**Background**

A two-person amateur team fights in the 3 lb class. It needs a radio-controlled combat robot whose spinning weapon throws the opponent upward. The team builds, drives and repairs the robot itself and expects to make two a year, spares included. It is a mid-priced product: good parts are worth paying for, but broken ones must be affordable to replace.

The team shares a general workshop for machining, plastics, sheet work and electronics. It can order castings, mouldings, cut plate, gears, heat treatment, coatings and circuit boards, and it buys motors, batteries and radio gear from hobby suppliers.

**Goals**

- The weapon strikes across at least 100 mm of the front, stores at least 200 J at full speed, and gets there from rest within 2 s.
- The robot drives and fights either way up.
- It reaches 5 m/s and turns on the spot.
- One charge lasts a three-minute match at a mean draw of 230 W.
- Battery and tyres can be changed in a 20-minute pit stop.

**Constraints**

- Mass ready to fight: 3 lb (1,361 g) at most.
- It fits a transport well 250 mm long, 280 mm wide and 100 mm high.
- The team's chargers suit four-cell high-voltage lithium packs, 15.2 V nominal.
- A hit on an opponent of the same class loads the weapon with 5.4 kN for about 1 ms. Opponents hit back as hard.
- The weapon stays 2 mm or more off the arena floor, even when the tyres have lost 2 mm of radius.
- Event rules: one switch, reached from outside, cuts all power; a power lamp shows either way up; every motor stops when the 2.4 GHz signal is lost. In the pit, the team's own clamp locks the weapon.
- Use is indoors, among dust and metal chips.

---

## Where three pounds can go

Mass decides most choices, so I price the alternatives in grams and in striking width.

| Choice | Option | At the brief's limits | Result |
|---|---|---|---|
| Weapon | Steel disc, 90 × 10 mm | 0.50 kg, strikes over 10 mm | Too narrow |
| | Aluminium drum, 76 × 145 mm, 5 mm wall | 0.44 kg before teeth, ends and shaft | Too heavy |
| | Flat steel beater | 0.34 kg, teeth span 113 mm | Chosen |
| Weapon motor | On the beater's axis | Its 36 mm replaces a 16.5 mm pulley; teeth span falls to 94 mm | Misses 100 mm |
| | Behind, by belt | Motor stays out of the hit | Chosen |
| Drive | Four wheels | Two more 60 g gearmotors, plus wheels | Too heavy |
| | Two wheels and front skids | | Chosen |
| Lid | 3 mm aluminium | 205 g, and it shields the aerial | Loses |
| | 6.35 mm nylon on hollow cells | Well under the 160 g of a solid one | Chosen |

The outline is mirrored about its middle plane. Upside down, the weapon's controller reverses, and the flat teeth strike with their other face.

## The beater

The swing is 76.2 mm. At 14,800 rpm (1,550 rad/s) the two long bars, 221 g at a mean radius of 28 mm, store ½ × 0.221 × 0.028² × 1,550² = 208 J. With the ends and hubs I estimate 235 J.

The plate is 9.5 mm thick. The toothed bar is 10.3 mm wide and the plain one 12.7 mm, which balances the five teeth.

- **Spinning:** the toothed bar pulls outward with about 60 N/mm. Fixed at both ends, it sees 60 × 122² / 12 / 168 mm³ = 440 MPa. I round the window's corners to 6 mm and estimate 560 MPa there.
- **Hit on the second tooth from an end:** 5,400 × 34.3 × 87.7² / 122² / 155 mm³ = 620 MPa more at the bar's end, if the ends hold firm.
- **Tooth root:** 5,400 × 4.6 / 101 mm³ = 246 MPa.

Wear steel of 450 HB yields near 1,200 MPa. Spin and hit add up to 1,180 MPa at the bar's end, and bar ends that give would use up the margin. So the toothed bar must be thickened, the grams saved elsewhere, and the result tested in a closed box.

## Getting the hit into the floor

Flat tangs, 12 × 9.5 mm, sit in slotted aluminium hubs inside 30 × 42 × 7 mm flanged bearings. The beater lies 8.25 mm left of centre to make room for the belt. A hit on the leftmost tooth therefore puts 86% on the left bearing, 4.6 kN. So thin a bearing carries about 3 kN at rest, so hard end hits dent it. The next size, 47 mm across, would leave only 1.5 mm of metal above and below it in the 50 mm between floor and lid. This stays open: either the team agrees to replace dented bearings, or the body must grow taller for larger ones.

Each bearing sits in a 6.35 mm upright of 7075 aluminium, which runs forward into horns. The lower horn's tip touches the floor 48.8 mm ahead of the axis, and two M6 screws lie 32.5 mm behind it. If the frame bears at these screws, the horn takes 32.5 / 81.3 = 40% of the bearing's load, 1.85 kN. Where it is 4.6 mm deep, 10.6 mm behind the tip, that makes 1,850 × 10.6 / 22.4 mm³ = 880 MPa. The alloy yields near 500 MPa, so the horns must be deepened. Only 4 mm of metal remains above and below the bearing, and 2.35 mm at its flange; the stress there has still to be worked out.

On 88.9 mm wheels the beater clears the floor by 3.0 mm. Tyres worn by 2 mm cost 0.6 mm of that.

## Two motors' worth of torque

| Axis | Needs | Has |
|---|---|---|
| Beater | 160 W of air drag (estimate) / 1,550 rad/s = 0.10 N m | 7.96 mN m/A: 0.16 N m at 20 A, 0.24 N m at 30 A |
| Each wheel | Slips by 13.4 N / 2 × 44 mm = 0.30 N m, with full weight on the wheels and a grip of 1 | 0.24 N m rated, 0.40 N m peak |

Spin-up takes 2.0 × 10⁻⁴ kg m² × 1,550 / 0.24 = 1.3 s, or about 1.6 s with air drag.

The weapon motor turns 1,200 rpm/V, and its controller governs it to 14,800 rpm. If the governor failed on a full pack, the beater could near 17.4 × 1,200 = 20,900 rpm. That would raise the 560 MPa at its window's corners to about 1,100 MPa and leave almost nothing for a hit. So the governor is checked in the closed box before the first fight.

Two 36-tooth pulleys and an 84-tooth, 3 mm pitch belt give 1:1 at 72 mm centres. The belt pulls only 0.24 / 0.0172 = 14 N, so printed pulleys serve. There is no clutch, and the belt may jump teeth in a hard hit. A jack screw sets its tension and holds it with the lid off.

The 19:1 gearmotors turn the wheels at 1,400 rpm. A ring in the tub steadies each gearbox's inner end, since the wheel's middle lies 21 mm outside its face.

## Pieces

At two a year nothing repays tooling.

| Piece | Material | Process and what it asks |
|---|---|---|
| Tub, lid, front wall, cheeks, guards, motor mount | PA12 | Powder printing; closed cells need escape holes |
| Both pulleys | PA12 | Powder printing, axis upright for true teeth |
| Uprights | 7075-T6 | Laser-cut plate; seat and pockets milled from the outer face |
| Beater | Wear steel 450 HB | Cut plate, ground; both tangs milled in one set-up |
| Beater hubs, cheek sleeves | 7075-T6 | Turned; hub slots milled, with drilled corner reliefs |
| Wheel hubs | 6061-T6 | Turned, cross-drilled |
| Hub spacers; wheel washers | 7075-T6; 5052-H32 | Laser-cut |
| Battery pads | Foam | Cut sheet |
| Power board | FR4 | Four copper layers |

Motors, gearboxes, bearings, belt, foam tyres, controllers, receiver, battery and fasteners are bought.

## Keeping power through a hit

The pack lies 21 mm behind the front wall, in a walled bay with firm foam on all six sides. A 40 A screw switch on the power board cuts the positive side ahead of every load. A 2 mm key reaches it through the rear wall, which also holds the lamp.

The weapon has a 30 A fuse and each drive its own 7 A fuse, so a weapon fault leaves drive and radio alive. Stators and boards all sit on the frame, so no lead crosses a turning joint. The drives' signal leads are tied to the floor, clear of the drive motors' turning cans.

## Assembly and pit work

1. Gearmotors slide outward through their rings into the side walls.
2. Beater, belt, weapon motor and uprights are joined on the bench and lowered in as one group.
3. Sleeves and cheeks go on, the belt is tightened, and the front wall slides down its fins.
4. Board, controllers and leads follow, then wheels and guards, battery and lid.

The battery lies under six M4 screws. A tyre lies behind a guard with two screws, then one clip and a washer.

## Check against the brief

| Target | Verdict |
|---|---|
| 1,361 g | To be tested: the estimate with wire is 1,361 g, with no margin. What a thicker bar and deeper horns add must first be saved elsewhere |
| 250 × 280 × 100 mm | Met: 218 × 251 × 89 mm |
| 100 mm strike | Met: 113 mm |
| 200 J | To be tested at the 12.8 V cut-off; 235 J calculated on a fresh pack. 200 J takes 13,650 rpm, and the motor's free speed is then 12.8 × 1,200 = 15,360. The difference leaves 1.4 V to drive the 11 A that air drag asks for at 13,650 rpm. A 1,000 rpm/V motor couldn't pass 12,800 rpm, or about 176 J |
| Full speed in 2 s | To be tested; about 1.6 s calculated on a fresh pack, with 0.24 N m less air drag that climbs to 0.10 N m |
| Either way up | Driving: met by symmetry, as the wheels reach 44.5 mm from the middle plane and the screw heads 34.8 mm. Fighting: to be tested; the beater must stop and spin up the other way, and the time for that isn't known |
| 5 m/s, turning on the spot | To be tested: 6.5 m/s calculated at 15.2 V, but at cut-off 5.6 m/s free-running, less under load or on worn tyres. The horns skid in a turn |
| Three minutes at 230 W | To be tested: 11.5 Wh needed, 12 Wh usable |
| 5.4 kN hit | Missed at the bearings, which dent, and at the horns, which bend; the toothed bar has next to no margin, and the rest is to be tested. Will the team carry spare uprights with bearings and hubs pressed in? |
| Same-class hits received | To be tested; guards and cheeks are replaceable |
| 2 mm floor clearance | Met at rest: 3.0 mm new, 2.4 mm worn. To be tested at full speed, where the toothed bar bows outward by a few tenths of a millimetre |
| Switch, lamp | Met: one switch, keyed from outside, cuts the plus side ahead of every load; the lamp shows through the rear wall |
| Stop on signal loss | To be tested in a closed box; the beater has no brake and coasts down. If that takes over 60 s, a usual event limit, the weapon controller must brake it |
| Dust and chips | To be tested; bearing shields are the weapon's only seals. Chips can reach the power board through the side walls' open vents, so it needs a protective coating |
| 20-minute pit stop | To be tested |
| Four-cell pack, 15.2 V | Met: LiHV 4S, 15.2 V |
| Pit clamp | To be tested; it can pass through the beater's window |
| Mid price | Not costed; robot and spares must be priced before release |

Release waits for the stronger horns and toothed bar, for the stress round the bearings, for the power board's coating, for the price of robot and spares, for the weapon motor's test at 12.8 V, for its governor's on a full pack, for the spinning beater's strike and coast-down tests and for the team's answer on the spares.

design.py (build123d, millimetres) builds the pieces and their assembly, and ends with product, the parts list, where each made piece names the folder of its shop programs. Its other words: bodies: what moves as one, the first standing still; joins: how the copies of a body hold; joints: a tree, each at 0 in the pose drawn; stops: copies that meet at the end of a range; couples: gears, screws, belts and cables; rolls: how it runs on the floor; cables: drawn only; order: each copy with the way it comes from, and how far; show: about six seconds of the product at work; along: threaded on before the wire is fixed; in_place: wound, tied or threaded where it sits; yearly: how many are made in a year; spec: the ratings, loads, sizes and flows of such a product; drives: what moves each axis; unit: two parts of one bought reducer or screw. Part 1 of 2:

FILE: design.py
"""2.0: a 3 lb two-wheel combat robot with a belt-driven egg-beater.

Sizes are in the body's frame: origin on the beater's axis, x rearward, y to the robot's right, z up.
The outline is mirrored about z = 0, so the robot runs either way up.
"""
import math
from collections import namedtuple

from build123d import *


# ---- Body -------------------------------------------------------------------------------------------------
HALF_H, PLATE_T = 25, 6.35  # half the height between floor and lid; thickness of both
TOP = HALF_H + PLATE_T
FRONT_X, REAR_X, SIDE_Y, CORNER = 38, 166, 92.5, 7
EAR_X, EAR_END_X, EAR_ROOT_X, EAR_Y = 13.5, 43.5, 54.5, 100
CUT_RIGHT, CUT_LEFT = (44, 70), (-61, -86.5)  # y of the cut-back at its root and at the ear
EDGE_R = 1.5
PLAY, FIT, LEAD_IN = 0.2, 0.3, 0.5  # a side, on printed slots; across, on printed or cut bores; chamfer at their mouths
WALL, RIB, FLOOR_SKIN = 2.4, 1.6, 1.6
FLOOR_Z = FLOOR_SKIN - TOP
BAY_X, POST_END_X, RIM_X, RIM_T = 44.6, 48, 161.5, 1.6
GUSSET = [(140, 79), (153, 68)]  # of the rim, through both screw bosses
CROSS_RIBS_X, LONG_RIBS_Y, REAR_RIBS_Y = (100, 125), (-37.5, 37.5), (22, 50)
LID_SCREWS = [(135.5, 85), (159, 50)]  # and their mirror images
BOSS_D, BOSS_H, GUARD_BOSS_H = 9.5, 8, 11
CELL_PITCH, CELL_ANGLE = 13.2, -15  # the lid's triangular cells
CELL_RIB, LID_SKIN, UNDER_SKIN, LID_RIM = 0.8, 0.9, 0.8, 1.6
ESCAPE_D = 7.5  # under each cell, to let the powder out
WALL_X, WALL_END_Y = 41.2, 49.5  # front wall, 3 clear of the beater's teeth
WALL_T, TENON_Y, TENON_H, WALL_RIB_H = 2, (-72, 46), 2.5, 2
KEY_GAP_Y = (-50, -38)  # parts the lower tenon, so that the wall seats one way only
FIN_T, FIN_W, FIN_Z = 2, 3, 5  # the tub's two fins, round which the wall's ends hook

# ---- Uprights, cheeks and guards --------------------------------------------------------------------------
UP_Y, UP_T, UP_REAR_X = 83.5, 6.35, 41.5
UP_OUT_Y = UP_Y + UP_T
TAB_X, TAB_L = 31.25, 15
TAB_RIM = 4  # the lid is solid this far inboard of a tab
TABS, TAB_SLOT = [(TAB_X, k * (UP_Y + UP_T / 2)) for k in (-1, 1)], (TAB_L + 2 * PLAY, UP_T + 2 * PLAY, PLAY)
HORN_START_X, HORN_R, HORN_ANGLE, HORN_RUN, TIP_R = -5, 60, 26.5, 18.5, 1
THROAT_X, THROAT_R = -24.7, 38
BOLT_X, BOLT_Z = 32.5, 14
BOLT_HOLE, CLINCH_HOLE, CLINCH_DEPTH = 6.4, 8.7, 1.2  # M6, and the seat of a self-clinching nut's shank
POCKET_X, POCKET, POCKET_R, POCKET_DEPTH = 32, (14, 16), 3, 4.8  # lightens the upright under the tongue
DIMPLES, DIMPLE_D = [(22, 18.5), (22, -18.5)], 8  # likewise
TONGUE_X, TONGUE_T, TONGUE_WINDOW = 22, 6.35, 13  # the tub's wall between upright and cheek
TONGUE_Y = UP_OUT_Y + TONGUE_T
CHEEK_NOSE_X, CHEEK_END_X = -22.4, 47.8
CHEEK_T, CHEEK_R, CHEEK_EDGE_R = EAR_Y - UP_OUT_Y, HALF_H - PLAY, 3
# Each M6 head squeezes cheek and tongue onto the upright by NIP and then seats on its sleeve, which takes the rest of
# the preload (4 N m). The screws are drawn as they first touch the cheek
SLEEVE_D, SLEEVE_GRIP, NIP = 8, 0.08, 0.3
SLEEVE_L = CHEEK_T - NIP
GUARD_X, GUARD_NOSE_Y, GUARD_FACE_X, GUARD_Y = 48, 97.7, 64, 125.3
GUARD_END_X, GUARD_IN_Y, WELL_L = 166.5, 118.5, 93
FACET_DEPTH, FACET_H, FACET_L = 2.8, 12, 9
NOSE_FACET_L, NOSE_FACET_DEPTH = 31, 1
GUARD_PLATE, GUARD_RAIL, GUARD_RIB_SPAN = 3, 4, 30  # the plate beside the tyre, between its rails and two ribs
SKIN = 2  # round the hollows of a guard's nose and rear wall, and over a cheek's
GUARD_SCREW_X, GUARD_SEAT_Y, GUARD_BORE = 56.5, 103.5, 10.5
FOOT_X, FOOT_Y, FOOT_H, FOOT_SCREW_Y, SUNK_HEAD_D = 162.5, 70, 16, 77, 8.96  # the guard's rear fixing

# ---- Weapon -----------------------------------------------------------------------------------------------
SWING, BEATER_T, BEATER_L, BEATER_W = 76.2, 9.5, 145.2, 66.4
BEATER_ANGLE = 30
TEETH, TOOTH_PITCH, TOOTH_W, TOOTH_ROOT_R = 5, 26.7, 6.7, 3.5
FRONT_CORNER_X, REAR_CORNER = -19.5, (24, 50)
WINDOW_L, WINDOW_X = 122, (-22.9, 20.5)  # off centre, which balances the teeth
WINDOW_FRONT_CUT, WINDOW_REAR_CUT = (8, 8), (5.5, 11)
WINDOW_R = 6  # rounded, these corners bear 560 MPa at full speed, under half the steel's yield
# The beater ties the uprights together: a screw draws each hub onto its tang, the hub's flange holds the inner ring,
# and the bearing's flange holds the upright. The spacers and the cheeks' rims take a push the other way.
BEARING_BORE, BEARING_OD, BEARING_W, BEARING_FLANGE_D, BEARING_FLANGE_T = 30, 42, 7, 45, 1.75  # F6806-2Z
INNER_RING_OD, OUTER_RING_ID = 33.2, 38.8
SEAT_D, JOURNAL_D = BEARING_OD - 0.01, BEARING_BORE + 0.01  # K7 and k5, which take about 12 um of the 13 to 28 of C3
SEAT_LEAD_IN, SHOULDER_T, SHOULDER_D, SPACER_T, SPACER_PILOT = 0.3, 1.2, 33, 2, 1
BEARING_Y = UP_OUT_Y - BEARING_W
SPACER_Y, HUB_Y = BEARING_Y - SPACER_T, BEARING_Y - SPACER_PILOT
HUB_END_Y = UP_OUT_Y + SHOULDER_T
BEATER_Y = BEATER_L / 2 - SPACER_Y  # left of centre, to make room for the belt
TANG_W, TANG_END_Y, TANG_LEAD, TANG_ROOT_R = 12, 88.35, 0.5, 2
TANG_THREAD, TANG_TAP_DRILL, TANG_THREAD_L, TANG_HOLE_L = 4, 3.3, 7, 8.5  # M4 in each tang's end
SLOT_L, SLOT_W, SLOT_LEAD_IN = TANG_W + 0.05, BEATER_T + 0.05, 0.8  # the hub's slot, a slip fit
RELIEF_D, HUB_HOLES, HUB_HOLE_D, HUB_HOLE_R = 4, 6, 5.5, 10.8  # its corner reliefs; lightening holes
BELT_PITCH, BELT_W, BELT_TEETH, BELT_BACK = 3, 9, 84, 1.25  # HTD 252-3M-9
PULLEY_TEETH, GROOVE_R, BELT_TOOTH_R, TOOTH_SINK = 36, 0.9, 0.8, 0.35
PULLEY_R = PULLEY_TEETH * BELT_PITCH / (2 * math.pi) - 0.381  # HTD 3M: under the pitch circle
FLANGE_D, FLANGE_T, TRACK_Y, TRACK_W = 38.8, 1.8, 68, 10.5
PULLEY_Y = BEATER_Y + BEATER_L / 2
MOTOR_X = (BELT_TEETH - PULLEY_TEETH) * BELT_PITCH / 2
MOTOR_D, MOTOR_L, MOTOR_BASE_L, MOTOR_SHAFT_D = 28, 36, 6, 4  # 2836 outrunner
MOTOR_LEADS_FAN = 10  # degrees between its three leads, which lie side by side round the base, clear of the can
MOTOR_HOLES = [(9.5, 0), (-9.5, 0), (0, 8), (0, -8)]  # M3 in a cross, 19 and 16 apart
CAN_HOLES = [(6.5, 0), (-6.5, 0), (0, 6.5), (0, -6.5)]  # M2.5 on a 13 circle
MOTOR_VENT_R, MOTOR_VENT_D = 9, 4  # four in each end; they run on through pulley and mount
PULLEY_WEB, PULLEY_LIP_T, PULLEY_GRIP = 4.5, 1.3, 0.08  # both pulleys are pressed on
CAN_Y = TRACK_Y - FLANGE_T
MOTOR_Y = CAN_Y - MOTOR_L
MOUNT_Y, MOUNT_SPAN = 3, 41
MOUNT_FACE_W, MOUNT_FACE_T, MOUNT_H, TENSION_TRAVEL = 34, 4, 32, 1.5
KEEL_L, KEEL_PLAY = 48, 0.2  # the mount slides in a channel of the floor, square within a quarter of a degree
JACK_Y, JACK_Z, JACK_STOP_X, JACK_BOSS_X, JACK_BOSS = 56, -20.5, 51, 57.5, 9  # the M3 screw that tensions the belt
MOUNT_SCREWS = [(MOTOR_X + k * MOUNT_SPAN / 2, MOUNT_Y) for k in (-1, 1)]
WASHER_D, WASHER_BORE, WASHER_T = 11.1, 4.8, 1.2  # No. 8 SAE washer

# ---- Drive ------------------------------------------------------------------------------------------------
WHEEL_X, WHEEL_Y, WHEEL_D, WHEEL_W, TYRE_EDGE_R = 112.5, 95, 88.9, 19, 2
GEARBOX_D, GEARBOX_L, PILOT_D, GEAR_RATIO = 22, 27, 10, 19
GEARBOX_HOLES = [(8.5, 0), (-8.5, 0), (0, 8.5), (0, -8.5)]  # M2.5 on a 17 circle
DRIVE_BASE_L, DRIVE_CAN_D, DRIVE_CAN_L = 5, 23, 14  # 1806 outrunner
SHAFT_D, SHAFT_L, FLAT_L, FLAT_DEPTH = 6, 25, 14, 0.5
PAD_D, PAD_T, PAD_RECESS_D = 28, 4, 23.5  # the gearbox's seat in the side wall
VENT, VENT_R, VENT_SPAN = (25, 32), 8, 57  # either side of it, behind the tyre
SADDLE_Y, SADDLE_W, SADDLE_PLAY = 61, 5, 0.2  # a ring that steadies the gearbox's inner end
BARREL_D, HUB_FLANGE_D, HUB_FLANGE_T, HUB_L, WHEEL_WASHER_T = 13, 32, 1.2, 20, 1
SET_SCREW_D, SET_SCREW_L, SET_SCREWS_Z = 3, 4, (4.5, 9.5)  # both bear on the shaft's flat
DENT = 2.5  # a side: foam squeezed by a quarter, to 0.1 MPa, holds 0.6 N m; the tyre slips on the floor at 0.2
GROOVE_Z = HUB_FLANGE_T + WHEEL_W - 2 * DENT + WHEEL_WASHER_T
CLIP_GROOVE_D, CLIP_T, CLIP_D = 10, 1.2, 20  # DIN 6799, size 10

# ---- Electrics ---------------------------------------------------------------------------------
# The pack lies in a walled bay of its own, in firm foam on all six sides and 21 behind the front wall.
BATTERY, BATTERY_XY = (24, 61, 31), (76.5, -41)
FOAM, SIDE_FOAM, END_FOAM, FOAM_NIP = (22, 58, 12), (26, 58, 5), (26, 22, 5), 0.3
BAY = (BATTERY[0] + 2 * (SIDE_FOAM[2] - FOAM_NIP), BATTERY[1] + 2 * (END_FOAM[2] - FOAM_NIP))
BAY_FLOOR_Z, BAY_TOP_Z, BULKHEAD_T, BAY_LIPS = WALL - TOP, 9, 2, (7, 4)
BATTERY_AT = (*BATTERY_XY, (BAY_FLOOR_Z + HALF_H) / 2)
TAPE = (12, 24, 1)
TAPE_Z = FLOOR_Z + TAPE[2]
WEAPON_ESC, WEAPON_ESC_AT, WEAPON_SOCKET = (20, 38, 8), (WHEEL_X, 15.5), (3, 10)
DRIVE_ESC, DRIVE_ESC_AT, DRIVE_SOCKET = (14, 28, 5), (144, 53), (0, 5)
RECEIVER, RECEIVER_AT, CHANNELS_Y = (18, 30, 9), (WHEEL_X, -21), (-9, -5.5, -2, 1.5)
BOARD, BOARD_AT, BOARD_R = (34, 64, 1.6), (144, 0, -23), 2
BOARD_HOLES, BOARD_HOLE_D, BOARD_POST_D = [(x, y) for x in (-13, 13) for y in (-28, 28)], 3.2, 8
BOARD_TOP = BOARD_AT[2] + BOARD[2]
# Connectors: the socket's size, the plug's nose and grip, the pins, their holes in the board and their offset from the middle
Connector = namedtuple("Connector", "length width height nose grip pitch pins hole offset", defaults=[0])
XT60, XT30 = Connector(15.5, 8.1, 15, 7.5, 8, 7.2, 2, 4.5), Connector(10.2, 5.2, 10, 5.5, 6, 5, 2, 1.8)
MR30, SERVO = Connector(13.3, 5.2, 7, 5.5, 8, 3.5, 3, None), Connector(9.4, 4.2, 7, 5, 9, 2.54, 3, 1)
JST_PH = Connector(5.9, 4.5, 6, 4.85, 2, 2, 2, 0.75, 0.55)  # B2B-PH-K-S and PHR-2: the lamp's alone, so that no other lead fits
SHROUD, PLUG_GRIP = 0.8, 0.02
# on the power board: x, y and turn
BATTERY_PORT, WEAPON_PORT, FUSE_PORT = (-1, -12.5, 270), (-13, 1, 90), (-0.5, 1, 180)
DRIVE_PORTS, RADIO_PORT, LAMP_PORT = [(0, -27, 180), (0, 27, 0)], (-13, -14, 90), (13, 18, 90)
# The switch stands on the board's rear edge, soldered by its two tabs, and faces the key hole in the rear wall.
SWITCH_W, SWITCH_T, SWITCH_TAB, SWITCH_TAB_PITCH, SWITCH_SLOT = 12.7, 6.35, (3.5, 5, 0.8), 7.2, (4.8, 1.1)
SWITCH_PORT = ((BOARD[0] - SWITCH_T) / 2, BATTERY_PORT[1], 90)
SWITCH_X, SWITCH_AT = BOARD_AT[0] + BOARD[0] / 2, (SWITCH_PORT[1], BOARD_TOP + SWITCH_W / 2)
CONTACT_D, CONTACT_L, CONTACT_PITCH, CONTACT_TURNS = 4, 4, 0.7, 2
CONTACT_SINK = CONTACT_TURNS * CONTACT_PITCH - (RIM_X - SWITCH_X)  # so that it meets the wall after its two turns
KEY_HOLE_D = 3  # passes the 2 mm key and stops the contact screw
LAMP_AT, LAMP_D, LAMP_FLANGE_T, LAMP_LEG_L = (38, 14), 3, 1, 4  # in the rear wall, seen either way up
REAR_PAD_D = 7  # inside that wall, round the key hole and the lamp
FUSE_HOLDER, HOLDER_PINS, HOLDER_HOLE_D = (16, 6.7, 7.4), (9.92, 3.4), 1.78  # Keystone 3568
FUSE, BLADE, BLADE_PITCH, BLADE_SEAT = (10.9, 3.8, 8.8), (2.8, 0.8, 7.5), 8.1, 7  # ISO 8820-3 mini blade
# The drives' signal leads lie on the floor's ribs, under the turning cans, and are each tied to a bridge.
SIGNAL_D, LANE_Z = 1.3, -24.3
BRIDGE_AT, BRIDGE, TIE_W, TIE_T = (132, 44), (6, 3), 2.5, 1

# ---- Fasteners --------------------------------------------------------------------------------------------
CLEAR = {2.5: 2.9, 3: 3.4, 4: 4.5, 5: 5.5}
BUTTON_HEADS = {3: (5.7, 1.65, 2), 4: (7.6, 2.2, 2.5), 5: (9.5, 2.75, 3), 6: (10.5, 3.3, 4)}  # across, high, key
CAP_HEADS = {2.5: (4.5, 2.5, 2), 3: (5.5, 3, 2.5)}

# ---- Worked out -------------------------------------------------------------------------------------------
TOOTH_X = math.sqrt(SWING**2 - BEATER_T**2) / 2
HORN_WAY = Vector(-1, 0).rotate(Axis.Z, -HORN_ANGLE)
HORN_NORMAL = Vector(0, 1).rotate(Axis.Z, -HORN_ANGLE)
HORN_BEND = Vector(HORN_START_X, HALF_H + HORN_R) - HORN_NORMAL * HORN_R
TIP = HORN_BEND + HORN_WAY * HORN_RUN - HORN_NORMAL * TIP_R  # centre of the horn's tip
# The robot stands on its wheels and its lower horns, a little nose down.
PITCH = math.asin((WHEEL_D / 2 - TIP_R) / math.hypot(WHEEL_X - TIP.X, TIP.Y)) - math.atan2(TIP.Y, WHEEL_X - TIP.X)
BODY = Pos(0, 0, WHEEL_D / 2 - WHEEL_X * math.sin(PITCH)) * Rot(0, -math.degrees(PITCH), 0)
LEFT, RIGHT = BODY * Rot(90, 0, 0), BODY * Rot(-90, 0, 0)  # z points outward
SIDES = [LEFT, RIGHT]

BASE = (Align.CENTER, Align.CENTER, Align.MIN)
CUT = Mode.SUBTRACT
FLIP = Rot(180, 0, 0)


# ---- Sketch helpers ---------------------------------------------------------------------------------------
def level(z):
    return Plane.XY.offset(z)


def side(y):
    """A plane across the robot at y that faces to the right."""
    return Plane(origin=(0, y, 0), x_dir=(1, 0, 0), z_dir=(0, 1, 0))


def span(x0, x1, y0, y1, mode=Mode.ADD):
    """A rectangle between its limits, in the open sketch."""
    with Locations(((x0 + x1) / 2, (y0 + y1) / 2)):
        Rectangle(abs(x1 - x0), abs(y1 - y0), mode=mode)


def both_ends(*corners):
    """The corners, followed by their mirror images across y = 0."""
    return [*corners, *[(x, -y) for x, y in corners[::-1]]]


def half_section(*points):
    """The section of a round piece, from (radius, z) corners."""
    with BuildSketch(Plane.XZ) as section:
        with BuildLine():
            Polyline(*points, close=True)
        make_face()
    return section.sketch


def bore(d, depth, lead_in=LEAD_IN):
    """A hole with a chamfered mouth at the current locations."""
    CounterSinkHole(d / 2, d / 2 + lead_in, depth, 90)


def slot_mouth(length, width, corner_r, lead_in, place=Location()):
    """The two sections of the chamfer at which a tab or tang enters its slot, upward from z = 0."""
    sections = []
    for z, flare in ((0, lead_in), (lead_in, 0)):
        with BuildSketch(level(z)) as mouth:
            RectangleRounded(length + 2 * flare, width + 2 * flare, corner_r + flare)
        sections.append(place * mouth.sketch)
    return sections


def plate_outline():
    """The outline that lid and floor share."""
    right = [(EAR_X, EAR_Y - CORNER), (EAR_X + CORNER, EAR_Y), (EAR_END_X, EAR_Y), (EAR_ROOT_X, SIDE_Y),
             (REAR_X - CORNER, SIDE_Y), (REAR_X, SIDE_Y - CORNER)]
    with BuildSketch() as outline:
        Polygon((FRONT_X, CUT_LEFT[0]), (EAR_X, CUT_LEFT[1]), *[(x, -y) for x, y in right], *right[::-1],
                (EAR_X, CUT_RIGHT[1]), (FRONT_X, CUT_RIGHT[0]), align=None)
    return outline.sketch


def plate_slots():
    """Through lid and floor: slots for the uprights' tabs and for the motor mount's screws."""
    with BuildSketch() as slots:
        with Locations(*TABS):
            RectangleRounded(*TAB_SLOT)
        with Locations(*MOUNT_SCREWS):
            SlotCenterToCenter(2 * TENSION_TRAVEL, CLEAR[4])
    return slots.sketch


def wall_groove(gap=None):
    """In lid and floor: the groove for the front wall's tenon; a land crosses it at the gap."""
    with BuildSketch() as groove:
        span(WALL_X - PLAY, WALL_X + WALL_T + PLAY, TENON_Y[0] - PLAY, TENON_Y[1] + PLAY)
        if gap:
            span(FRONT_X, BAY_X, gap[0] + PLAY, gap[1] - PLAY, mode=CUT)
    return groove.sketch


def motor_vents():
    with BuildSketch() as vents:
        with PolarLocations(MOTOR_VENT_R, 4, 45):
            Circle(MOTOR_VENT_D / 2)
    return vents.sketch


def lid_screws():
    return [(x, k * y) for x, y in LID_SCREWS for k in (-1, 1)]


# ---- Printed frame ----------------------------------------------------------------------------------------
def make_tub():
    inner_x, inner_y = REAR_X - WALL, SIDE_Y - WALL
    inner_corner = CORNER - WALL * math.tan(math.radians(22.5))
    bay_x0, bay_x1 = BATTERY_XY[0] - BAY[0] / 2, BATTERY_XY[0] + BAY[0] / 2
    bay_y0, bay_y1 = BATTERY_XY[1] - BAY[1] / 2, BATTERY_XY[1] + BAY[1] / 2
    fin_x, fin_end_y = WALL_X + WALL_T + PLAY, WALL_END_Y + PLAY
    with BuildPart() as tub:
        # right half of the walls; the side wall runs on as a tongue between upright and cheek
        with BuildSketch(level(FLOOR_Z)):
            Polygon((UP_REAR_X + PLAY, SIDE_Y), (UP_REAR_X + PLAY, UP_Y), (POST_END_X - WALL, UP_Y), (POST_END_X, UP_Y + WALL),
                    (POST_END_X, inner_y), (inner_x - inner_corner, inner_y), (inner_x, inner_y - inner_corner), (inner_x, 0),
                    (REAR_X, 0), (REAR_X, SIDE_Y - CORNER), (REAR_X - CORNER, SIDE_Y), align=None)
        extrude(amount=HALF_H - FLOOR_Z)
        with BuildSketch(Plane.YZ.offset(TONGUE_X)) as tongue:
            span(UP_OUT_Y, TONGUE_Y, -HALF_H, HALF_H)
            chamfer(tongue.vertices().group_by(Axis.Y)[-1].sort_by(Axis.X)[0], LEAD_IN)
        extrude(amount=UP_REAR_X + PLAY - TONGUE_X)
        with BuildSketch():
            Polygon((UP_REAR_X + PLAY, SIDE_Y), (CHEEK_END_X, SIDE_Y), (UP_REAR_X + PLAY, TONGUE_Y), align=None)
        extrude(amount=HALF_H, both=True)
        with BuildSketch(side(UP_OUT_Y)):
            with Locations((BOLT_X, 0)):
                RectangleRounded(TONGUE_WINDOW, TONGUE_WINDOW, POCKET_R)
        extrude(amount=TONGUE_T, mode=CUT)
        # rim under the lid, and the bosses of its screws
        with BuildSketch(level(HALF_H)):
            Polygon((UP_REAR_X + PLAY, SIDE_Y), (UP_REAR_X + PLAY, UP_Y), (CROSS_RIBS_X[1], UP_Y), *GUSSET, (RIM_X, LONG_RIBS_Y[1]), (RIM_X, 0),
                    (REAR_X, 0), (REAR_X, SIDE_Y - CORNER), (REAR_X - CORNER, SIDE_Y), align=None)
        extrude(amount=-RIM_T)
        with BuildSketch(level(HALF_H)):
            with Locations(*LID_SCREWS):
                Circle(BOSS_D / 2)
            span(LID_SCREWS[0][0] - BOSS_D / 2, LID_SCREWS[0][0] + BOSS_D / 2, LID_SCREWS[0][1], SIDE_Y)
            span(LID_SCREWS[1][0], REAR_X, LID_SCREWS[1][1] - BOSS_D / 2, LID_SCREWS[1][1] + BOSS_D / 2)
        extrude(amount=-BOSS_H)
        with BuildSketch(level(FLOOR_Z)):  # ribs of the rear wall
            for y in REAR_RIBS_Y:
                span(RIM_X, REAR_X, y - RIB / 2, y + RIB / 2)
        extrude(amount=HALF_H - FLOOR_Z)
        # seat of the gearbox and boss of the guard's front screw, each on a rib
        with BuildSketch(side(UP_Y)):
            with Locations((WHEEL_X, 0)):
                Circle(PAD_D / 2)
            for x in (GUARD_SCREW_X, WHEEL_X):
                span(x - RIB / 2, x + RIB / 2, -HALF_H, -FLOOR_Z)
        extrude(amount=SIDE_Y - UP_Y)
        with BuildSketch(side(SIDE_Y)):  # blind, so that the screw can't reach the battery
            with Locations((GUARD_SCREW_X, 0)):
                Circle(BOSS_D / 2 + 0.5)
        extrude(amount=-GUARD_BOSS_H)
        # backing of the guard's foot
        with BuildSketch(Plane.YZ.offset(FOOT_X - 2)):
            span(FOOT_Y - 2, SIDE_Y - CORNER + 2, -FOOT_H / 2 - 2, FOOT_H / 2 + 2)
        extrude(amount=2)
        with BuildSketch(Plane.YZ.offset(FOOT_X)):
            span(FOOT_Y - 2, SIDE_Y - CORNER, -FOOT_H / 2 - 2, FOOT_H / 2 + 2)
        extrude(amount=REAR_X - FOOT_X)
        with BuildSketch(Plane.YZ.offset(FOOT_X)):
            with Locations((FOOT_SCREW_Y, 0)):
                Circle(BOSS_D / 2)
        extrude(amount=-7)
        with BuildSketch(Plane.YZ.offset(FOOT_X)):
            span(FOOT_Y - PLAY, SIDE_Y, -FOOT_H / 2 - PLAY, FOOT_H / 2 + PLAY)
        extrude(amount=REAR_X - FOOT_X, mode=CUT)
        # saddle of the gearbox: a ring on two legs, through which it slides into its seat
        with BuildSketch(side(SADDLE_Y - SADDLE_W / 2)):
            with Locations((WHEEL_X, 0)):
                Circle(GEARBOX_D / 2 + WALL)
            for k in (-1, 1):
                span(WHEEL_X + k * GEARBOX_D / 2, WHEEL_X + k * (GEARBOX_D / 2 + WALL), 0, -FLOOR_Z)
        extrude(amount=SADDLE_W)
        with Locations(Plane(origin=(WHEEL_X, SADDLE_Y - SADDLE_W / 2, 0), z_dir=(0, -1, 0))):
            bore(GEARBOX_D + SADDLE_PLAY, SADDLE_W)
        # bridge for a cable tie
        with BuildSketch(side(BRIDGE_AT[1])):
            span(BRIDGE_AT[0] - BRIDGE[0] / 2, BRIDGE_AT[0] + BRIDGE[0] / 2, HALF_H, -FLOOR_Z)
            span(BRIDGE_AT[0] - TIE_W / 2 - FIT, BRIDGE_AT[0] + TIE_W / 2 + FIT, HALF_H + WALL, -FLOOR_Z, mode=CUT)
        extrude(amount=BRIDGE[1] / 2, both=True)
        # holes of that half: inserts, cheek sleeves, gearbox, vents
        with Locations(*[(x, y, HALF_H) for x, y in LID_SCREWS]):
            bore(5, BOSS_H + 1, 0.3)
        with Locations(Plane.YZ.offset(FOOT_X)):
            with Locations((FOOT_SCREW_Y, 0)):
                bore(5, 8, 0.3)
        with Locations(side(TONGUE_Y)):
            with Locations((BOLT_X, BOLT_Z), (BOLT_X, -BOLT_Z)):
                bore(SLEEVE_D - SLEEVE_GRIP, TONGUE_T)
        with BuildSketch(side(SIDE_Y)):
            with Locations((WHEEL_X, 0)):
                with GridLocations(VENT_SPAN, 0, 2, 1):
                    RectangleRounded(*VENT, VENT_R)
        extrude(amount=-WALL, mode=CUT)
        with Locations(side(SIDE_Y)):
            with Locations((GUARD_SCREW_X, 0)):
                bore(6, GUARD_BOSS_H - 1.4, 0.3)
            with Locations((WHEEL_X, 0)):
                Hole(PAD_RECESS_D / 2, SIDE_Y - UP_Y - PAD_T)
                with Locations(*GEARBOX_HOLES):
                    Hole(CLEAR[2.5] / 2, 10)
        with Locations(Plane(origin=(WHEEL_X, UP_Y, 0), z_dir=(0, -1, 0))):
            bore(PILOT_D + FIT, 10)
        mirror(about=Plane.XZ)
        # floor, sunk between its ribs
        with BuildPart() as floor:
            extrude(Pos(0, 0, -TOP) * plate_outline(), amount=PLATE_T, dir=(0, 0, 1))
            fillet(floor.edges().group_by(Axis.Z)[0], EDGE_R)
            with BuildSketch(level(FLOOR_Z)) as bays:
                span(BAY_X, inner_x, -inner_y, inner_y)
                chamfer(bays.vertices().group_by(Axis.X)[-1], inner_corner)
                for x in CROSS_RIBS_X:
                    span(x - RIB / 2, x + RIB / 2, -SIDE_Y, SIDE_Y, mode=CUT)
                for y in LONG_RIBS_Y:
                    span(BAY_X, REAR_X, y - RIB / 2, y + RIB / 2, mode=CUT)
                span(BAY_X, CROSS_RIBS_X[0], MOUNT_Y - RIB / 2, MOUNT_Y + RIB / 2, mode=CUT)
                for y, k in ((MOTOR_Y - MOUNT_FACE_T - KEEL_PLAY / 2, -1), (MOTOR_Y + KEEL_PLAY / 2, 1)):  # channel of the mount's keel
                    span(BAY_X, CROSS_RIBS_X[0], y, y + k * RIB, mode=CUT)
                with Locations(*MOUNT_SCREWS):
                    Rectangle(BOSS_D + 4 * TENSION_TRAVEL, BOSS_D, mode=CUT)
            extrude(amount=PLATE_T, mode=CUT)
            extrude(Pos(0, 0, -TOP) * plate_slots(), amount=PLATE_T, dir=(0, 0, 1), mode=CUT)
            for x, y in TABS:
                loft(slot_mouth(*TAB_SLOT, LEAD_IN, Pos(x, y, -HALF_H) * FLIP), mode=CUT)
            extrude(Pos(0, 0, -HALF_H) * wall_groove(KEY_GAP_Y), amount=TENON_H + PLAY, dir=(0, 0, -1), mode=CUT)
        # battery bay: a thicker floor and four walls, the long ones lipped; the bulkhead at its front stands clear of the front wall
        with BuildSketch(level(FLOOR_Z)):
            span(bay_x0 - BULKHEAD_T, bay_x1 + RIB, bay_y0 - RIB, bay_y1 + RIB)
        extrude(amount=BAY_TOP_Z - FLOOR_Z)
        with BuildSketch(level(BAY_TOP_Z)):
            span(bay_x0 - BULKHEAD_T - BAY_LIPS[0], bay_x1 + RIB + BAY_LIPS[1], bay_y0 - RIB, bay_y1 + RIB)
        extrude(amount=-RIB)
        with BuildSketch(level(BAY_FLOOR_Z)):
            with Locations(BATTERY_XY):
                RectangleRounded(*BAY, POCKET_R)
        extrude(amount=BAY_TOP_Z - BAY_FLOOR_Z, mode=CUT)
        loft(slot_mouth(*BAY, POCKET_R, LEAD_IN, Pos(*BATTERY_XY, BAY_TOP_Z) * FLIP), mode=CUT)
        # fins that keep the front wall upright: one on the left wall, one on a post
        for y0, y1 in ((-UP_Y, FIN_W + PLAY - UP_Y), (WALL_END_Y - FIN_W, fin_end_y)):
            with BuildSketch(side(y0)) as fin:
                span(fin_x, fin_x + FIN_T, -FIN_Z, HALF_H)
                chamfer(fin.vertices().group_by(Axis.Y)[0], LEAD_IN)
            extrude(amount=y1 - y0)
        with BuildSketch(level(FLOOR_Z)):
            span(fin_x, JACK_STOP_X, fin_end_y, fin_end_y + RIB)
        extrude(amount=FIN_Z - FLOOR_Z)
        # stop of the jack screw's head, with a hole for the hex key, which comes from the front under the beater
        with BuildSketch(level(FLOOR_Z)):
            span(BAY_X, JACK_STOP_X, fin_end_y, JACK_Y + JACK_BOSS / 2)
        extrude(amount=JACK_Z + JACK_BOSS / 2 - FLOOR_Z)
        with Locations(Plane.YZ.offset(JACK_STOP_X).location * Pos(JACK_Y, JACK_Z)):
            Hole(CLEAR[3] / 2, JACK_STOP_X - BAY_X)
        # posts of the power board
        posts = [(BOARD_AT[0] + x, y, BOARD_AT[2]) for x, y in BOARD_HOLES]
        with BuildSketch(level(FLOOR_Z)):
            with Locations(*[p[:2] for p in posts]):
                Circle(BOARD_POST_D / 2)
        extrude(amount=BOARD_AT[2] - FLOOR_Z)
        with Locations(*posts):
            bore(4, 6.5, 0.3)
        # the hex key's hole and the lamp's flared window, each through a pad
        with BuildSketch(Plane.YZ.offset(RIM_X)):
            with Locations(SWITCH_AT, LAMP_AT):
                Circle(REAR_PAD_D / 2)
        extrude(amount=REAR_X - RIM_X)
        with Locations(Plane.YZ.offset(REAR_X)):
            with Locations(SWITCH_AT):
                bore(KEY_HOLE_D, 5)
            with Locations(LAMP_AT):
                bore(LAMP_D + PLAY, 5, LAMP_D / 2)
    return tub.part


def lid_cells():
    """The triangular cells, clear of the lid's rim, groove, tabs and screws."""
    edge = 2 * CELL_PITCH / math.sqrt(3)
    cell_r = 2 * (CELL_PITCH / 3 - CELL_RIB / 2)
    with BuildSketch() as field:
        offset(plate_outline(), -LID_RIM, kind=Kind.INTERSECTION)
        span(FRONT_X, BAY_X, TENON_Y[0] - LID_RIM, TENON_Y[1] + LID_RIM, mode=CUT)
        for x, y in TABS:
            span(EAR_X, BAY_X, math.copysign(UP_Y - TAB_RIM, y), math.copysign(EAR_Y, y), mode=CUT)
        with Locations(*lid_screws()):
            Circle(BOSS_D / 2, mode=CUT)
        with Locations(*MOUNT_SCREWS):
            SlotCenterToCenter(2 * TENSION_TRAVEL, WASHER_D + 1, mode=CUT)
    with BuildSketch() as cells:
        with Locations(Pos(WHEEL_X, 3) * Rot(0, 0, CELL_ANGLE)):
            for turn in (0, 180):
                with Locations(Rot(0, 0, turn)):
                    with Locations(*[((i + j % 2 / 2) * edge, (j + 1 / 3) * CELL_PITCH) for i in range(-8, 8) for j in range(-9, 9)]):
                        with Locations((edge / 2, 0)):
                            RegularPolygon(cell_r, 3, rotation=90)
        add(field.sketch, mode=Mode.INTERSECT)
    return [f for f in cells.faces() if f.area > 20]


def make_lid():
    """A sandwich of two skins on triangular cells; the cut cells at its edges are open below."""
    cells = lid_cells()
    whole_area = max(f.area for f in cells)
    closed = [f for f in cells if f.area > 0.8 * whole_area]
    with BuildPart() as lid:
        extrude(plate_outline(), amount=PLATE_T, dir=(0, 0, 1))
        fillet(lid.edges().group_by(Axis.Z)[-1], EDGE_R)
        extrude(plate_slots(), amount=PLATE_T, dir=(0, 0, 1), mode=CUT)
        for x, y in TABS:
            loft(slot_mouth(*TAB_SLOT, LEAD_IN, Pos(x, y)), mode=CUT)
        extrude(wall_groove(), amount=TENON_H + PLAY, dir=(0, 0, 1), mode=CUT)
        loft(slot_mouth(WALL_T + 2 * PLAY, TENON_Y[1] - TENON_Y[0] + 2 * PLAY, PLAY, LEAD_IN, Pos(WALL_X + WALL_T / 2, sum(TENON_Y) / 2)), mode=CUT)
        with Locations(*lid_screws()):
            Hole(CLEAR[4] / 2)
        extrude(Pos(0, 0, UNDER_SKIN) * Sketch(cells), amount=PLATE_T - LID_SKIN - UNDER_SKIN, dir=(0, 0, 1), mode=CUT)
        extrude(Sketch([f for f in cells if f not in closed]), amount=UNDER_SKIN, dir=(0, 0, 1), mode=CUT)
        with BuildSketch():
            with Locations(*[f.center() for f in closed]):
                Circle(ESCAPE_D / 2)
        extrude(amount=UNDER_SKIN, mode=CUT)
    return lid.part


def make_front_wall():
    """x = 0 is the face toward the beater."""
    start_y, toe_x = PLAY - UP_Y, WALL_T + FIN_T + 2 * PLAY
    ribbed = WALL_END_Y - start_y - 2 * (FIN_W + PLAY)
    with BuildPart() as wall:
        with BuildSketch(Plane.YZ):
            span(*TENON_Y, -HALF_H - TENON_H, HALF_H + TENON_H)
            span(*KEY_GAP_Y, -HALF_H - TENON_H, -HALF_H, mode=CUT)
        extrude(amount=WALL_T)
        chamfer(wall.edges().group_by(Axis.Z)[0] + wall.edges().group_by(Axis.Z)[-1], LEAD_IN)
        with BuildSketch(Plane.YZ):
            span(start_y, WALL_END_Y, -HALF_H, HALF_H)
        extrude(amount=WALL_T)
        with BuildSketch(Plane.YZ.offset(WALL_T)):  # ribs
            with Locations(((start_y + WALL_END_Y) / 2, 0)):
                with GridLocations((ribbed - RIB) / 4, 0, 5, 1):
                    Rectangle(RIB, 2 * HALF_H)
        extrude(amount=WALL_RIB_H)
        with BuildSketch(level(-HALF_H)):  # hooks that slide down the tub's fins
            for y, k in ((start_y, 1), (WALL_END_Y, -1)):
                span(WALL_T, toe_x + RIB, y, y + k * (FIN_W + PLAY + RIB))
                span(WALL_T, toe_x, y, y + k * (FIN_W + PLAY), mode=CUT)
        extrude(amount=HALF_H + FIN_Z)
    return wall.part


def make_cheek():
    """z = 0 lies on the upright and on the bearing's flange; the origin is on the beater's axis."""
    nose_x = CHEEK_NOSE_X + CHEEK_R
    slope = (EAR_Y - SIDE_Y) / (EAR_ROOT_X - EAR_END_X)
    with BuildPart() as cheek:
        with BuildSketch():
            with Locations((nose_x, 0)):
                Circle(CHEEK_R)
            span(nose_x, CHEEK_END_X, -CHEEK_R, CHEEK_R)
        extrude(amount=CHEEK_T)
        fillet(cheek.edges().group_by(Axis.Z)[-1].sort_by(Axis.X)[:-1], CHEEK_EDGE_R)
        with BuildSketch(Plane.XZ):
            # the rear end follows the lid's ear
            Polygon((EAR_END_X, CHEEK_T), (CHEEK_END_X, CHEEK_T - slope * (CHEEK_END_X - EAR_END_X)), (CHEEK_END_X, CHEEK_T), align=None)
            # rebate for the tub's tongue
            Polygon((TONGUE_X - PLAY, 0), (CHEEK_END_X, 0), (CHEEK_END_X, SIDE_Y - UP_OUT_Y + LEAD_IN), (UP_REAR_X + 1, TONGUE_T),
                    (TONGUE_X - PLAY, TONGUE_T), align=None)
        extrude(amount=HALF_H, both=True, mode=CUT)
        with BuildSketch():  # hollow over the hub and its screw
            with Locations((nose_x, 0)):
                Circle(CHEEK_R - WALL)
            span(nose_x, TONGUE_X, WALL - CHEEK_R, CHEEK_R - WALL)
            span(TONGUE_X - PLAY - RIB, CHEEK_END_X, -HALF_H, HALF_H, mode=CUT)
        extrude(amount=CHEEK_T - SKIN, mode=CUT)
        with Locations(Pos(0, 0, TONGUE_T) * FLIP):
            with Locations((BOLT_X, BOLT_Z), (BOLT_X, -BOLT_Z)):
                bore(SLEEVE_D + PLAY, CHEEK_T)
    return cheek.part


def make_cheek_sleeve():
    """A compression limiter: pressed through the tub's tongue, it stands on the upright's face."""
    hole, r = BOLT_HOLE / 2, SLEEVE_D / 2
    with BuildPart() as sleeve:
        revolve(half_section((hole, 0), (r - 0.2, 0), (r, 0.2), (r, SLEEVE_L), (hole, SLEEVE_L)), Axis.Z)
    return sleeve.part


def make_wheel_guard():
    """As it lies on the right side; it shares the tub's origin."""
    well_x0, well_x1, facet_y = WHEEL_X - WELL_L / 2, WHEEL_X + WELL_L / 2, GUARD_Y - FACET_DEPTH
    nose_facet = [(GUARD_FACE_X + NOSE_FACET_L, GUARD_Y), (GUARD_FACE_X, GUARD_Y - NOSE_FACET_DEPTH)]
    hollow_y = GUARD_Y - GUARD_PLATE
    with BuildPart() as guard:
        with BuildSketch():
            Polygon((GUARD_X, SIDE_Y), (well_x0, SIDE_Y), (well_x0, GUARD_IN_Y), (well_x1, GUARD_IN_Y), (well_x1, SIDE_Y + PLAY),
                    (REAR_X + PLAY, SIDE_Y - CORNER), (GUARD_END_X, SIDE_Y - CORNER), (GUARD_END_X, facet_y),
                    (GUARD_END_X - FACET_L, GUARD_Y), *nose_facet, (GUARD_X, GUARD_NOSE_Y), align=None)
        extrude(amount=HALF_H, both=True)
        with BuildSketch():  # the foot that the rear screw holds
            span(FOOT_X, GUARD_END_X, FOOT_Y, SIDE_Y)
        extrude(amount=FOOT_H / 2, both=True)
        with BuildSketch(Plane.YZ):  # facets along the upper and lower edge
            Polygon(*both_ends((GUARD_Y + 1, HALF_H), (facet_y, HALF_H), (GUARD_Y, HALF_H - FACET_H)), align=None)
        extrude(amount=GUARD_END_X, mode=CUT)
        with BuildPart(mode=CUT):  # hollow beside the tyre; it follows the facets, so the plate is even
            with BuildSketch(side(GUARD_IN_Y)):
                with Locations((WHEEL_X, 0)):
                    RectangleRounded(WELL_L - 2 * SKIN, 2 * (HALF_H - GUARD_RAIL), POCKET_R)
                    with GridLocations(GUARD_RIB_SPAN, 0, 2, 1):
                        Rectangle(RIB, 2 * HALF_H, mode=CUT)
            extrude(amount=hollow_y - GUARD_IN_Y)
            with BuildSketch(Plane.YZ):
                Polygon(*both_ends((GUARD_Y, HALF_H), (hollow_y - FACET_DEPTH, HALF_H), (hollow_y, HALF_H - FACET_H)), align=None)
            extrude(amount=GUARD_END_X, mode=CUT)
            with BuildSketch():
                Polygon(*[(x, y - GUARD_PLATE) for x, y in nose_facet[::-1]], (GUARD_FACE_X, GUARD_Y), align=None)
            extrude(amount=HALF_H, both=True, mode=CUT)
        with BuildSketch(side(SIDE_Y - CORNER)):  # hollows in the rear wall
            for k in (-1, 1):
                span(well_x1 + SKIN, GUARD_END_X - SKIN, k * (FOOT_H / 2 + 1), k * (HALF_H - SKIN))
        extrude(amount=GUARD_IN_Y - SIDE_Y + CORNER, mode=CUT)
        with BuildSketch(side(WHEEL_Y + WALL)):
            span(well_x1 + SKIN, GUARD_END_X - SKIN, -FOOT_H, FOOT_H)
        extrude(amount=GUARD_IN_Y - WHEEL_Y - WALL, mode=CUT)
        for z in (GUARD_BORE / 2 + SKIN, SKIN - HALF_H):  # hollows in the nose
            with BuildSketch(level(z)):
                Polygon((GUARD_X + WALL, SIDE_Y), (well_x0 - SKIN, SIDE_Y), (well_x0 - SKIN, GUARD_IN_Y + 2), (GUARD_X + WALL, GUARD_NOSE_Y - 1), align=None)
            extrude(amount=HALF_H - 2 * SKIN - GUARD_BORE / 2, mode=CUT)
        with Locations(side(GUARD_Y).location * Pos(GUARD_SCREW_X, 0)):
            CounterBoreHole(CLEAR[5] / 2, GUARD_BORE / 2, GUARD_Y - GUARD_SEAT_Y)
        with Locations(Plane.YZ.offset(GUARD_END_X).location * Pos(FOOT_SCREW_Y, 0)):
            CounterSinkHole(CLEAR[4] / 2, SUNK_HEAD_D / 2, 5, 90)
    return guard.part


def make_motor_mount():
    """Two posts between floor and lid carry the motor's face plate on an open box. A keel guides it along the floor,
    and an arm under the motor reaches the jack screw, which takes the belt's pull close to its line."""
    reach, half, edge = MOTOR_Y - MOUNT_Y, MOUNT_SPAN / 2, MOUNT_FACE_W / 2
    jack_x, jack_y = JACK_BOSS_X - MOTOR_X, JACK_Y - MOUNT_Y
    with BuildPart() as mount:
        with BuildSketch():
            Polygon((-half - WALL, 0), (half + WALL, 0), (MOUNT_FACE_W / 2, reach), (-MOUNT_FACE_W / 2, reach), align=None)
        extrude(amount=MOUNT_H / 2, both=True)
        with BuildSketch():
            Polygon((-half, 0), (half, 0), (MOUNT_FACE_W / 2 - RIB, reach - MOUNT_FACE_T), (RIB - MOUNT_FACE_W / 2, reach - MOUNT_FACE_T), align=None)
        extrude(amount=MOUNT_H / 2 - RIB, both=True, mode=CUT)
        with Locations((0, (reach - MOUNT_FACE_T) / 2)):  # lets air to the motor's base
            Hole(8)
        with BuildSketch(side(reach)):
            span(-edge, edge, MOUNT_H / 2, HALF_H)
            span(-KEEL_L / 2, KEEL_L / 2, HALF_H - 1, HALF_H + TENON_H)
        extrude(amount=-MOUNT_FACE_T)
        chamfer(mount.edges().group_by(Axis.Z)[0], LEAD_IN)
        with BuildSketch(level(-HALF_H)) as arm:
            Polygon((jack_x, reach), (edge, reach), (jack_x + JACK_BOSS, jack_y), (jack_x, jack_y), align=None)
            add(offset(arm.sketch, -WALL, mode=Mode.PRIVATE), mode=CUT)
        extrude(amount=JACK_BOSS - WALL)
        with Locations((jack_x + JACK_BOSS / 2, jack_y, JACK_Z)):
            Box(JACK_BOSS, JACK_BOSS, JACK_BOSS)
        with Locations(Plane(origin=(jack_x, jack_y, JACK_Z), z_dir=(-1, 0, 0))):
            bore(4, JACK_BOSS + 3, 0.3)
        with GridLocations(MOUNT_SPAN, 0, 2, 1):
            Cylinder(BOSS_D / 2, 2 * HALF_H)
        for turn in (0, 180):
            with Locations(Rot(turn, 0, 0) * Pos(0, 0, HALF_H)):
                with GridLocations(MOUNT_SPAN, 0, 2, 1):
                    bore(5, HALF_H, 0.3)
        with Locations(side(reach)):
            bore(8, MOUNT_FACE_T + 1)
            with Locations(*MOTOR_HOLES):
                Hole(CLEAR[3] / 2, MOUNT_FACE_T + 1)
        extrude(side(reach) * motor_vents(), amount=MOUNT_FACE_T, dir=(0, -1, 0), mode=CUT)
    return mount.part

# ---- Weapon -----------------------------------------------------------------------------------------------
def upright_outline():
    throat_centre = Vector(THROAT_X - THROAT_R, 0)
    to_tip = TIP - throat_centre
    normal = to_tip.normalized().rotate(Axis.Z, -math.degrees(math.acos((THROAT_R + TIP_R) / to_tip.length)))
    tab_x0, tab_x1 = TAB_X - TAB_L / 2, TAB_X + TAB_L / 2
    with BuildSketch() as outline:
        with BuildLine():
            Polyline((UP_REAR_X, 0), (UP_REAR_X, HALF_H), (tab_x1, HALF_H), (tab_x1, TOP), (tab_x0, TOP), (tab_x0, HALF_H), (HORN_START_X, HALF_H))
            TangentArc((HORN_START_X, HALF_H), HORN_BEND, tangent=(-1, 0))
            Line(HORN_BEND, TIP + HORN_NORMAL * TIP_R)
            TangentArc(TIP + HORN_NORMAL * TIP_R, TIP - normal * TIP_R, tangent=HORN_WAY)
            Line(TIP - normal * TIP_R, throat_centre + normal * THROAT_R)
            TangentArc((THROAT_X, 0), throat_centre + normal * THROAT_R, tangent=(0, 1))
            mirror(about=Plane.XZ)
        make_face()
        fillet(outline.vertices().filter_by(lambda v: abs(abs(v.Y) - TOP) < 0.01), 1)
    return outline.sketch


def make_upright():
    """z = 0 is the inner face; the origin is on the beater's axis."""
    with BuildPart() as upright:
        extrude(upright_outline(), amount=UP_T, dir=(0, 0, 1))
        with Locations((0, 0, UP_T)):
            Hole((BEARING_FLANGE_D + FIT) / 2, BEARING_FLANGE_T)
            with Locations(*DIMPLES):
                Hole(DIMPLE_D / 2, POCKET_DEPTH)
        with Locations((0, 0, UP_T - BEARING_FLANGE_T)):
            bore(SEAT_D, UP_T, SEAT_LEAD_IN)
        with BuildSketch(level(UP_T)):
            with Locations((POCKET_X, 0)):
                RectangleRounded(*POCKET, POCKET_R)
        extrude(amount=-POCKET_DEPTH, mode=CUT)
        with Locations(FLIP):
            with Locations((BOLT_X, BOLT_Z), (BOLT_X, -BOLT_Z)):
                CounterBoreHole(BOLT_HOLE / 2, CLINCH_HOLE / 2, CLINCH_DEPTH)
    return upright.part


def beater_outline(stock=0):
    """x points away from the teeth and y along the axis; stock is left on the end faces and tangs for milling."""
    half_l, half_w, (front, rear) = BEATER_L / 2 + stock, BEATER_W / 2, WINDOW_X
    teeth_end = (TEETH - 1) / 2 * TOOTH_PITCH + TOOTH_W / 2
    window_end = WINDOW_L / 2
    with BuildSketch() as window:
        Polygon(*both_ends((rear, window_end - WINDOW_REAR_CUT[1]), (rear - WINDOW_REAR_CUT[0], window_end), (front + WINDOW_FRONT_CUT[0], window_end),
                           (front, window_end - WINDOW_FRONT_CUT[1])), align=None)
        fillet(window.vertices(), WINDOW_R)
    with BuildSketch() as outline:
        Polygon(*both_ends((half_w, REAR_CORNER[1]), (REAR_CORNER[0], half_l), (FRONT_CORNER_X, half_l), (-half_w, teeth_end)), align=None)
        with Locations((-(TOOTH_X + half_w) / 2, 0)):
            with GridLocations(0, TOOTH_PITCH, 1, TEETH):
                Rectangle(TOOTH_X - half_w, TOOTH_W)
        fillet(outline.vertices().filter_by(lambda v: abs(v.X + half_w) < 0.01 and abs(v.Y) < teeth_end - 1), TOOTH_ROOT_R)
        for k in (-1, 1):  # tangs
            span(-TANG_W / 2 - stock, TANG_W / 2 + stock, k * half_l, k * (TANG_END_Y + stock / 2) - BEATER_Y)
        fillet(outline.vertices().filter_by(lambda v: abs(abs(v.Y) - half_l) < 0.01 and abs(v.X) < TANG_W), TANG_ROOT_R)
        chamfer(outline.vertices().group_by(Axis.Y)[0] + outline.vertices().group_by(Axis.Y)[-1], TANG_LEAD)
        add(window.sketch, mode=CUT)
    return outline.sketch


def make_beater():
    """It is balanced on its bearings by dressing the heavy bar."""
    with BuildPart() as beater:
        extrude(beater_outline(), amount=BEATER_T / 2, both=True)
        with Locations(*[Plane(origin=(0, k * TANG_END_Y - BEATER_Y, 0), z_dir=(0, k, 0)) for k in (-1, 1)]):
            CounterBoreHole(TANG_TAP_DRILL / 2, TANG_THREAD / 2, TANG_THREAD_L, TANG_HOLE_L)
    return beater.part


def make_beater_hub():
    """Adapts the flat tang to the bearing's bore; z = 0 is the slot's mouth, and the tang's end is screwed to its floor."""
    journal, length, r, hole = UP_OUT_Y - HUB_Y, HUB_END_Y - HUB_Y, JOURNAL_D / 2, CLEAR[TANG_THREAD] / 2
    with BuildPart() as hub:
        revolve(half_section((hole, 0), (r - SEAT_LEAD_IN, 0), (r, SEAT_LEAD_IN), (r, journal), (SHOULDER_D / 2, journal), (SHOULDER_D / 2, length),
                             (hole, length)), Axis.Z)
        with BuildSketch():
            Rectangle(SLOT_L, SLOT_W)
            with Locations(*relief_centres()):
                Circle(RELIEF_D / 2)
        extrude(amount=TANG_END_Y - HUB_Y, mode=CUT)
        loft(slot_mouth(SLOT_L, SLOT_W, RELIEF_D / 4, SLOT_LEAD_IN), mode=CUT)
        with PolarLocations(HUB_HOLE_R, HUB_HOLES):
            Hole(HUB_HOLE_D / 2)
    return hub.part


def make_hub_spacer():
    """Between the inner ring and the beater's end or its pulley."""
    return make_ring(BEARING_BORE + PLAY, SHOULDER_D, SPACER_T)


def relief_centres():
    """Drilled reliefs that free the slot's corners for the square tang."""
    inset = RELIEF_D / 4
    return [(i * (SLOT_L / 2 - inset), j * (SLOT_W / 2 - inset)) for i, j in ((1, 1), (-1, 1), (-1, -1), (1, -1))]


def pulley_teeth():
    """HTD 3M; each groove is one arc with straight flanks"""
    with BuildSketch() as teeth:
        Circle(PULLEY_R)
        with PolarLocations(PULLEY_R, PULLEY_TEETH):
            SlotCenterToCenter(2 * TOOTH_SINK, 2 * GROOVE_R, mode=CUT)
    return teeth.sketch


def make_beater_pulley():
    """z = 0 lies on the beater's end. It is pressed on the tang, which keys it, and the hub's screw clamps it."""
    track, length, r = TRACK_Y - PULLEY_Y, SPACER_Y - PULLEY_Y, FLANGE_D / 2
    with BuildPart() as pulley:
        revolve(half_section((0, 0), (r, 0), (r, track - LEAD_IN), (PULLEY_R, track), (0, track)), Axis.Z)
        extrude(Pos(0, 0, track) * pulley_teeth(), amount=TRACK_W, dir=(0, 0, 1))
        revolve(half_section((0, track + TRACK_W), (PULLEY_R, track + TRACK_W), (r, track + TRACK_W + LEAD_IN), (r, length), (0, length)), Axis.Z)
        with BuildSketch(Plane.XZ):  # slot, flared over the tang's root
            end = (TANG_W - PULLEY_GRIP) / 2
            Polygon((end + TANG_ROOT_R, 0), (end, TANG_ROOT_R), (end, length), (-end, length), (-end, TANG_ROOT_R), (-end - TANG_ROOT_R, 0), align=None)
        extrude(amount=(BEATER_T - PULLEY_GRIP) / 2, both=True, mode=CUT)
        with BuildSketch(level(length)):  # hollows round the tang, between four spokes
            Circle(PULLEY_R - 3)
            Rectangle(TANG_W + 2 * WALL, BEATER_T + 2 * WALL, mode=CUT)
            with PolarLocations(0, 2, 45, 180):
                Rectangle(FLANGE_D, WALL, mode=CUT)
        extrude(amount=RIB - length, mode=CUT)
    return pulley.part


def make_motor_pulley():
    """z = 0 lies on the motor's can, whose shaft centres it and whose vents it leaves open."""
    track_end, r, lip_r = FLANGE_T + TRACK_W, FLANGE_D / 2, PULLEY_R + BELT_BACK + LEAD_IN
    length = track_end + PULLEY_LIP_T
    with BuildPart() as pulley:
        revolve(half_section((0, 0), (r, 0), (r, FLANGE_T - LEAD_IN), (PULLEY_R, FLANGE_T), (0, FLANGE_T)), Axis.Z)
        extrude(Pos(0, 0, FLANGE_T) * pulley_teeth(), amount=TRACK_W, dir=(0, 0, 1))
        revolve(half_section((0, track_end), (PULLEY_R, track_end), (lip_r, track_end + 0.3), (lip_r, length), (0, length)), Axis.Z)
        with Locations((0, 0, length)):
            Hole(PULLEY_R - 3, length - PULLEY_WEB)
        with Locations(FLIP):
            bore(MOTOR_SHAFT_D - PULLEY_GRIP, length, 0.3)
        with Locations(*CAN_HOLES):
            Hole(CLEAR[2.5] / 2)
        extrude(motor_vents(), amount=PULLEY_WEB, dir=(0, 0, 1), mode=CUT)
    return pulley.part


def make_belt():
    """Round the origin and the motor's axis."""
    r, wrap = PULLEY_R - TOOTH_SINK, PULLEY_TEETH // 2
    with BuildPart() as belt:
        with BuildSketch():
            with Locations((MOTOR_X / 2, 0)):
                SlotCenterToCenter(MOTOR_X, 2 * (PULLEY_R + BELT_BACK))
                SlotCenterToCenter(MOTOR_X, 2 * PULLEY_R, mode=CUT)
                with GridLocations(BELT_PITCH, 2 * r, round(MOTOR_X / BELT_PITCH) - 1, 2):
                    Circle(BELT_TOOTH_R)
            for x, start in ((0, 90), (MOTOR_X, -90)):
                with Locations((x, 0)):
                    with PolarLocations(r, wrap + 1, start, 180, endpoint=True):
                        Circle(BELT_TOOTH_R)
        extrude(amount=BELT_W)
    return belt.part


def make_ring(bore_d, outside_d, width, edge=0):
    """Bearing rings and washers."""
    with BuildPart() as ring:
        with BuildSketch():
            Circle(outside_d / 2)
            Circle(bore_d / 2, mode=CUT)
        extrude(amount=width)
        if edge:
            chamfer(ring.edges().filter_by(GeomType.CIRCLE), edge)
    return ring.part


def make_outer_ring():
    """With its flange, and its two shields, which stand back from the faces."""
    r0, r1, r2, r3 = INNER_RING_OD / 2 + 0.05, OUTER_RING_ID / 2, BEARING_OD / 2, BEARING_FLANGE_D / 2
    neck = BEARING_W - BEARING_FLANGE_T
    with BuildPart() as ring:
        revolve(half_section((r0, 0.4), (r1, 0.4), (r1, 0), (r2 - 0.3, 0), (r2, 0.3), (r2, neck), (r3, neck), (r3, BEARING_W),
                             (r1, BEARING_W), (r1, BEARING_W - 0.4), (r0, BEARING_W - 0.4)), Axis.Z)
    return ring.part


def stator_poles(d):
    """Twelve wound poles round the bearing tube."""
    with BuildSketch() as poles:
        Circle(d / 2)
        with PolarLocations(d / 2, 12):
            Rectangle(d / 2, d / 16, mode=CUT)
    return poles.sketch


def rotor_can(d, magnet_t):
    """A steel can lined with fourteen magnets."""
    with BuildSketch() as can:
        Circle(d / 2)
        Circle(d / 2 - 1 - magnet_t, mode=CUT)
        with PolarLocations(d / 2 - 1 - magnet_t, 14):
            Rectangle(2 * magnet_t, d / 25, mode=CUT)
    return can.sketch


def make_weapon_stator():
    """z = 0 is the motor's base."""
    with BuildPart() as stator:
        Cylinder(MOTOR_D / 2, MOTOR_BASE_L, align=BASE)
        chamfer(stator.edges().sort_by(Axis.Z)[0], 1)
        Cylinder(5, MOTOR_L - 5.1, align=BASE)
        extrude(Pos(0, 0, MOTOR_BASE_L + 2) * stator_poles(MOTOR_D - 5.4), amount=21, dir=(0, 0, 1))
        Hole(MOTOR_SHAFT_D / 2 + 0.02)
        with Locations(*MOTOR_HOLES):
            Hole(1.5, 5)
        extrude(motor_vents(), amount=MOTOR_BASE_L, dir=(0, 0, 1), mode=CUT)
    return stator.part


def make_weapon_rotor():
    """Can, end bell, shaft and its collar."""
    with BuildPart() as rotor:
        extrude(Pos(0, 0, MOTOR_BASE_L + 0.5) * rotor_can(MOTOR_D, 1.4), amount=MOTOR_L - MOTOR_BASE_L - 5.5, dir=(0, 0, 1))
        r = MOTOR_SHAFT_D / 2
        revolve(half_section((0, -3), (r, -3), (r, -2.1), (3.5, -2.1), (3.5, -0.1), (r, -0.1), (r, MOTOR_L - 5), (MOTOR_D / 2, MOTOR_L - 5),
                             (MOTOR_D / 2, MOTOR_L - 2), (MOTOR_D / 2 - 2, MOTOR_L), (r, MOTOR_L), (r, MOTOR_L + 4), (0, MOTOR_L + 4)), Axis.Z)
        with Locations((0, 0, MOTOR_L)):
            with Locations(*CAN_HOLES):
                Hole(1.25, 5)
        extrude(Pos(0, 0, MOTOR_L) * motor_vents(), amount=5, dir=(0, 0, -1), mode=CUT)
    return rotor.part
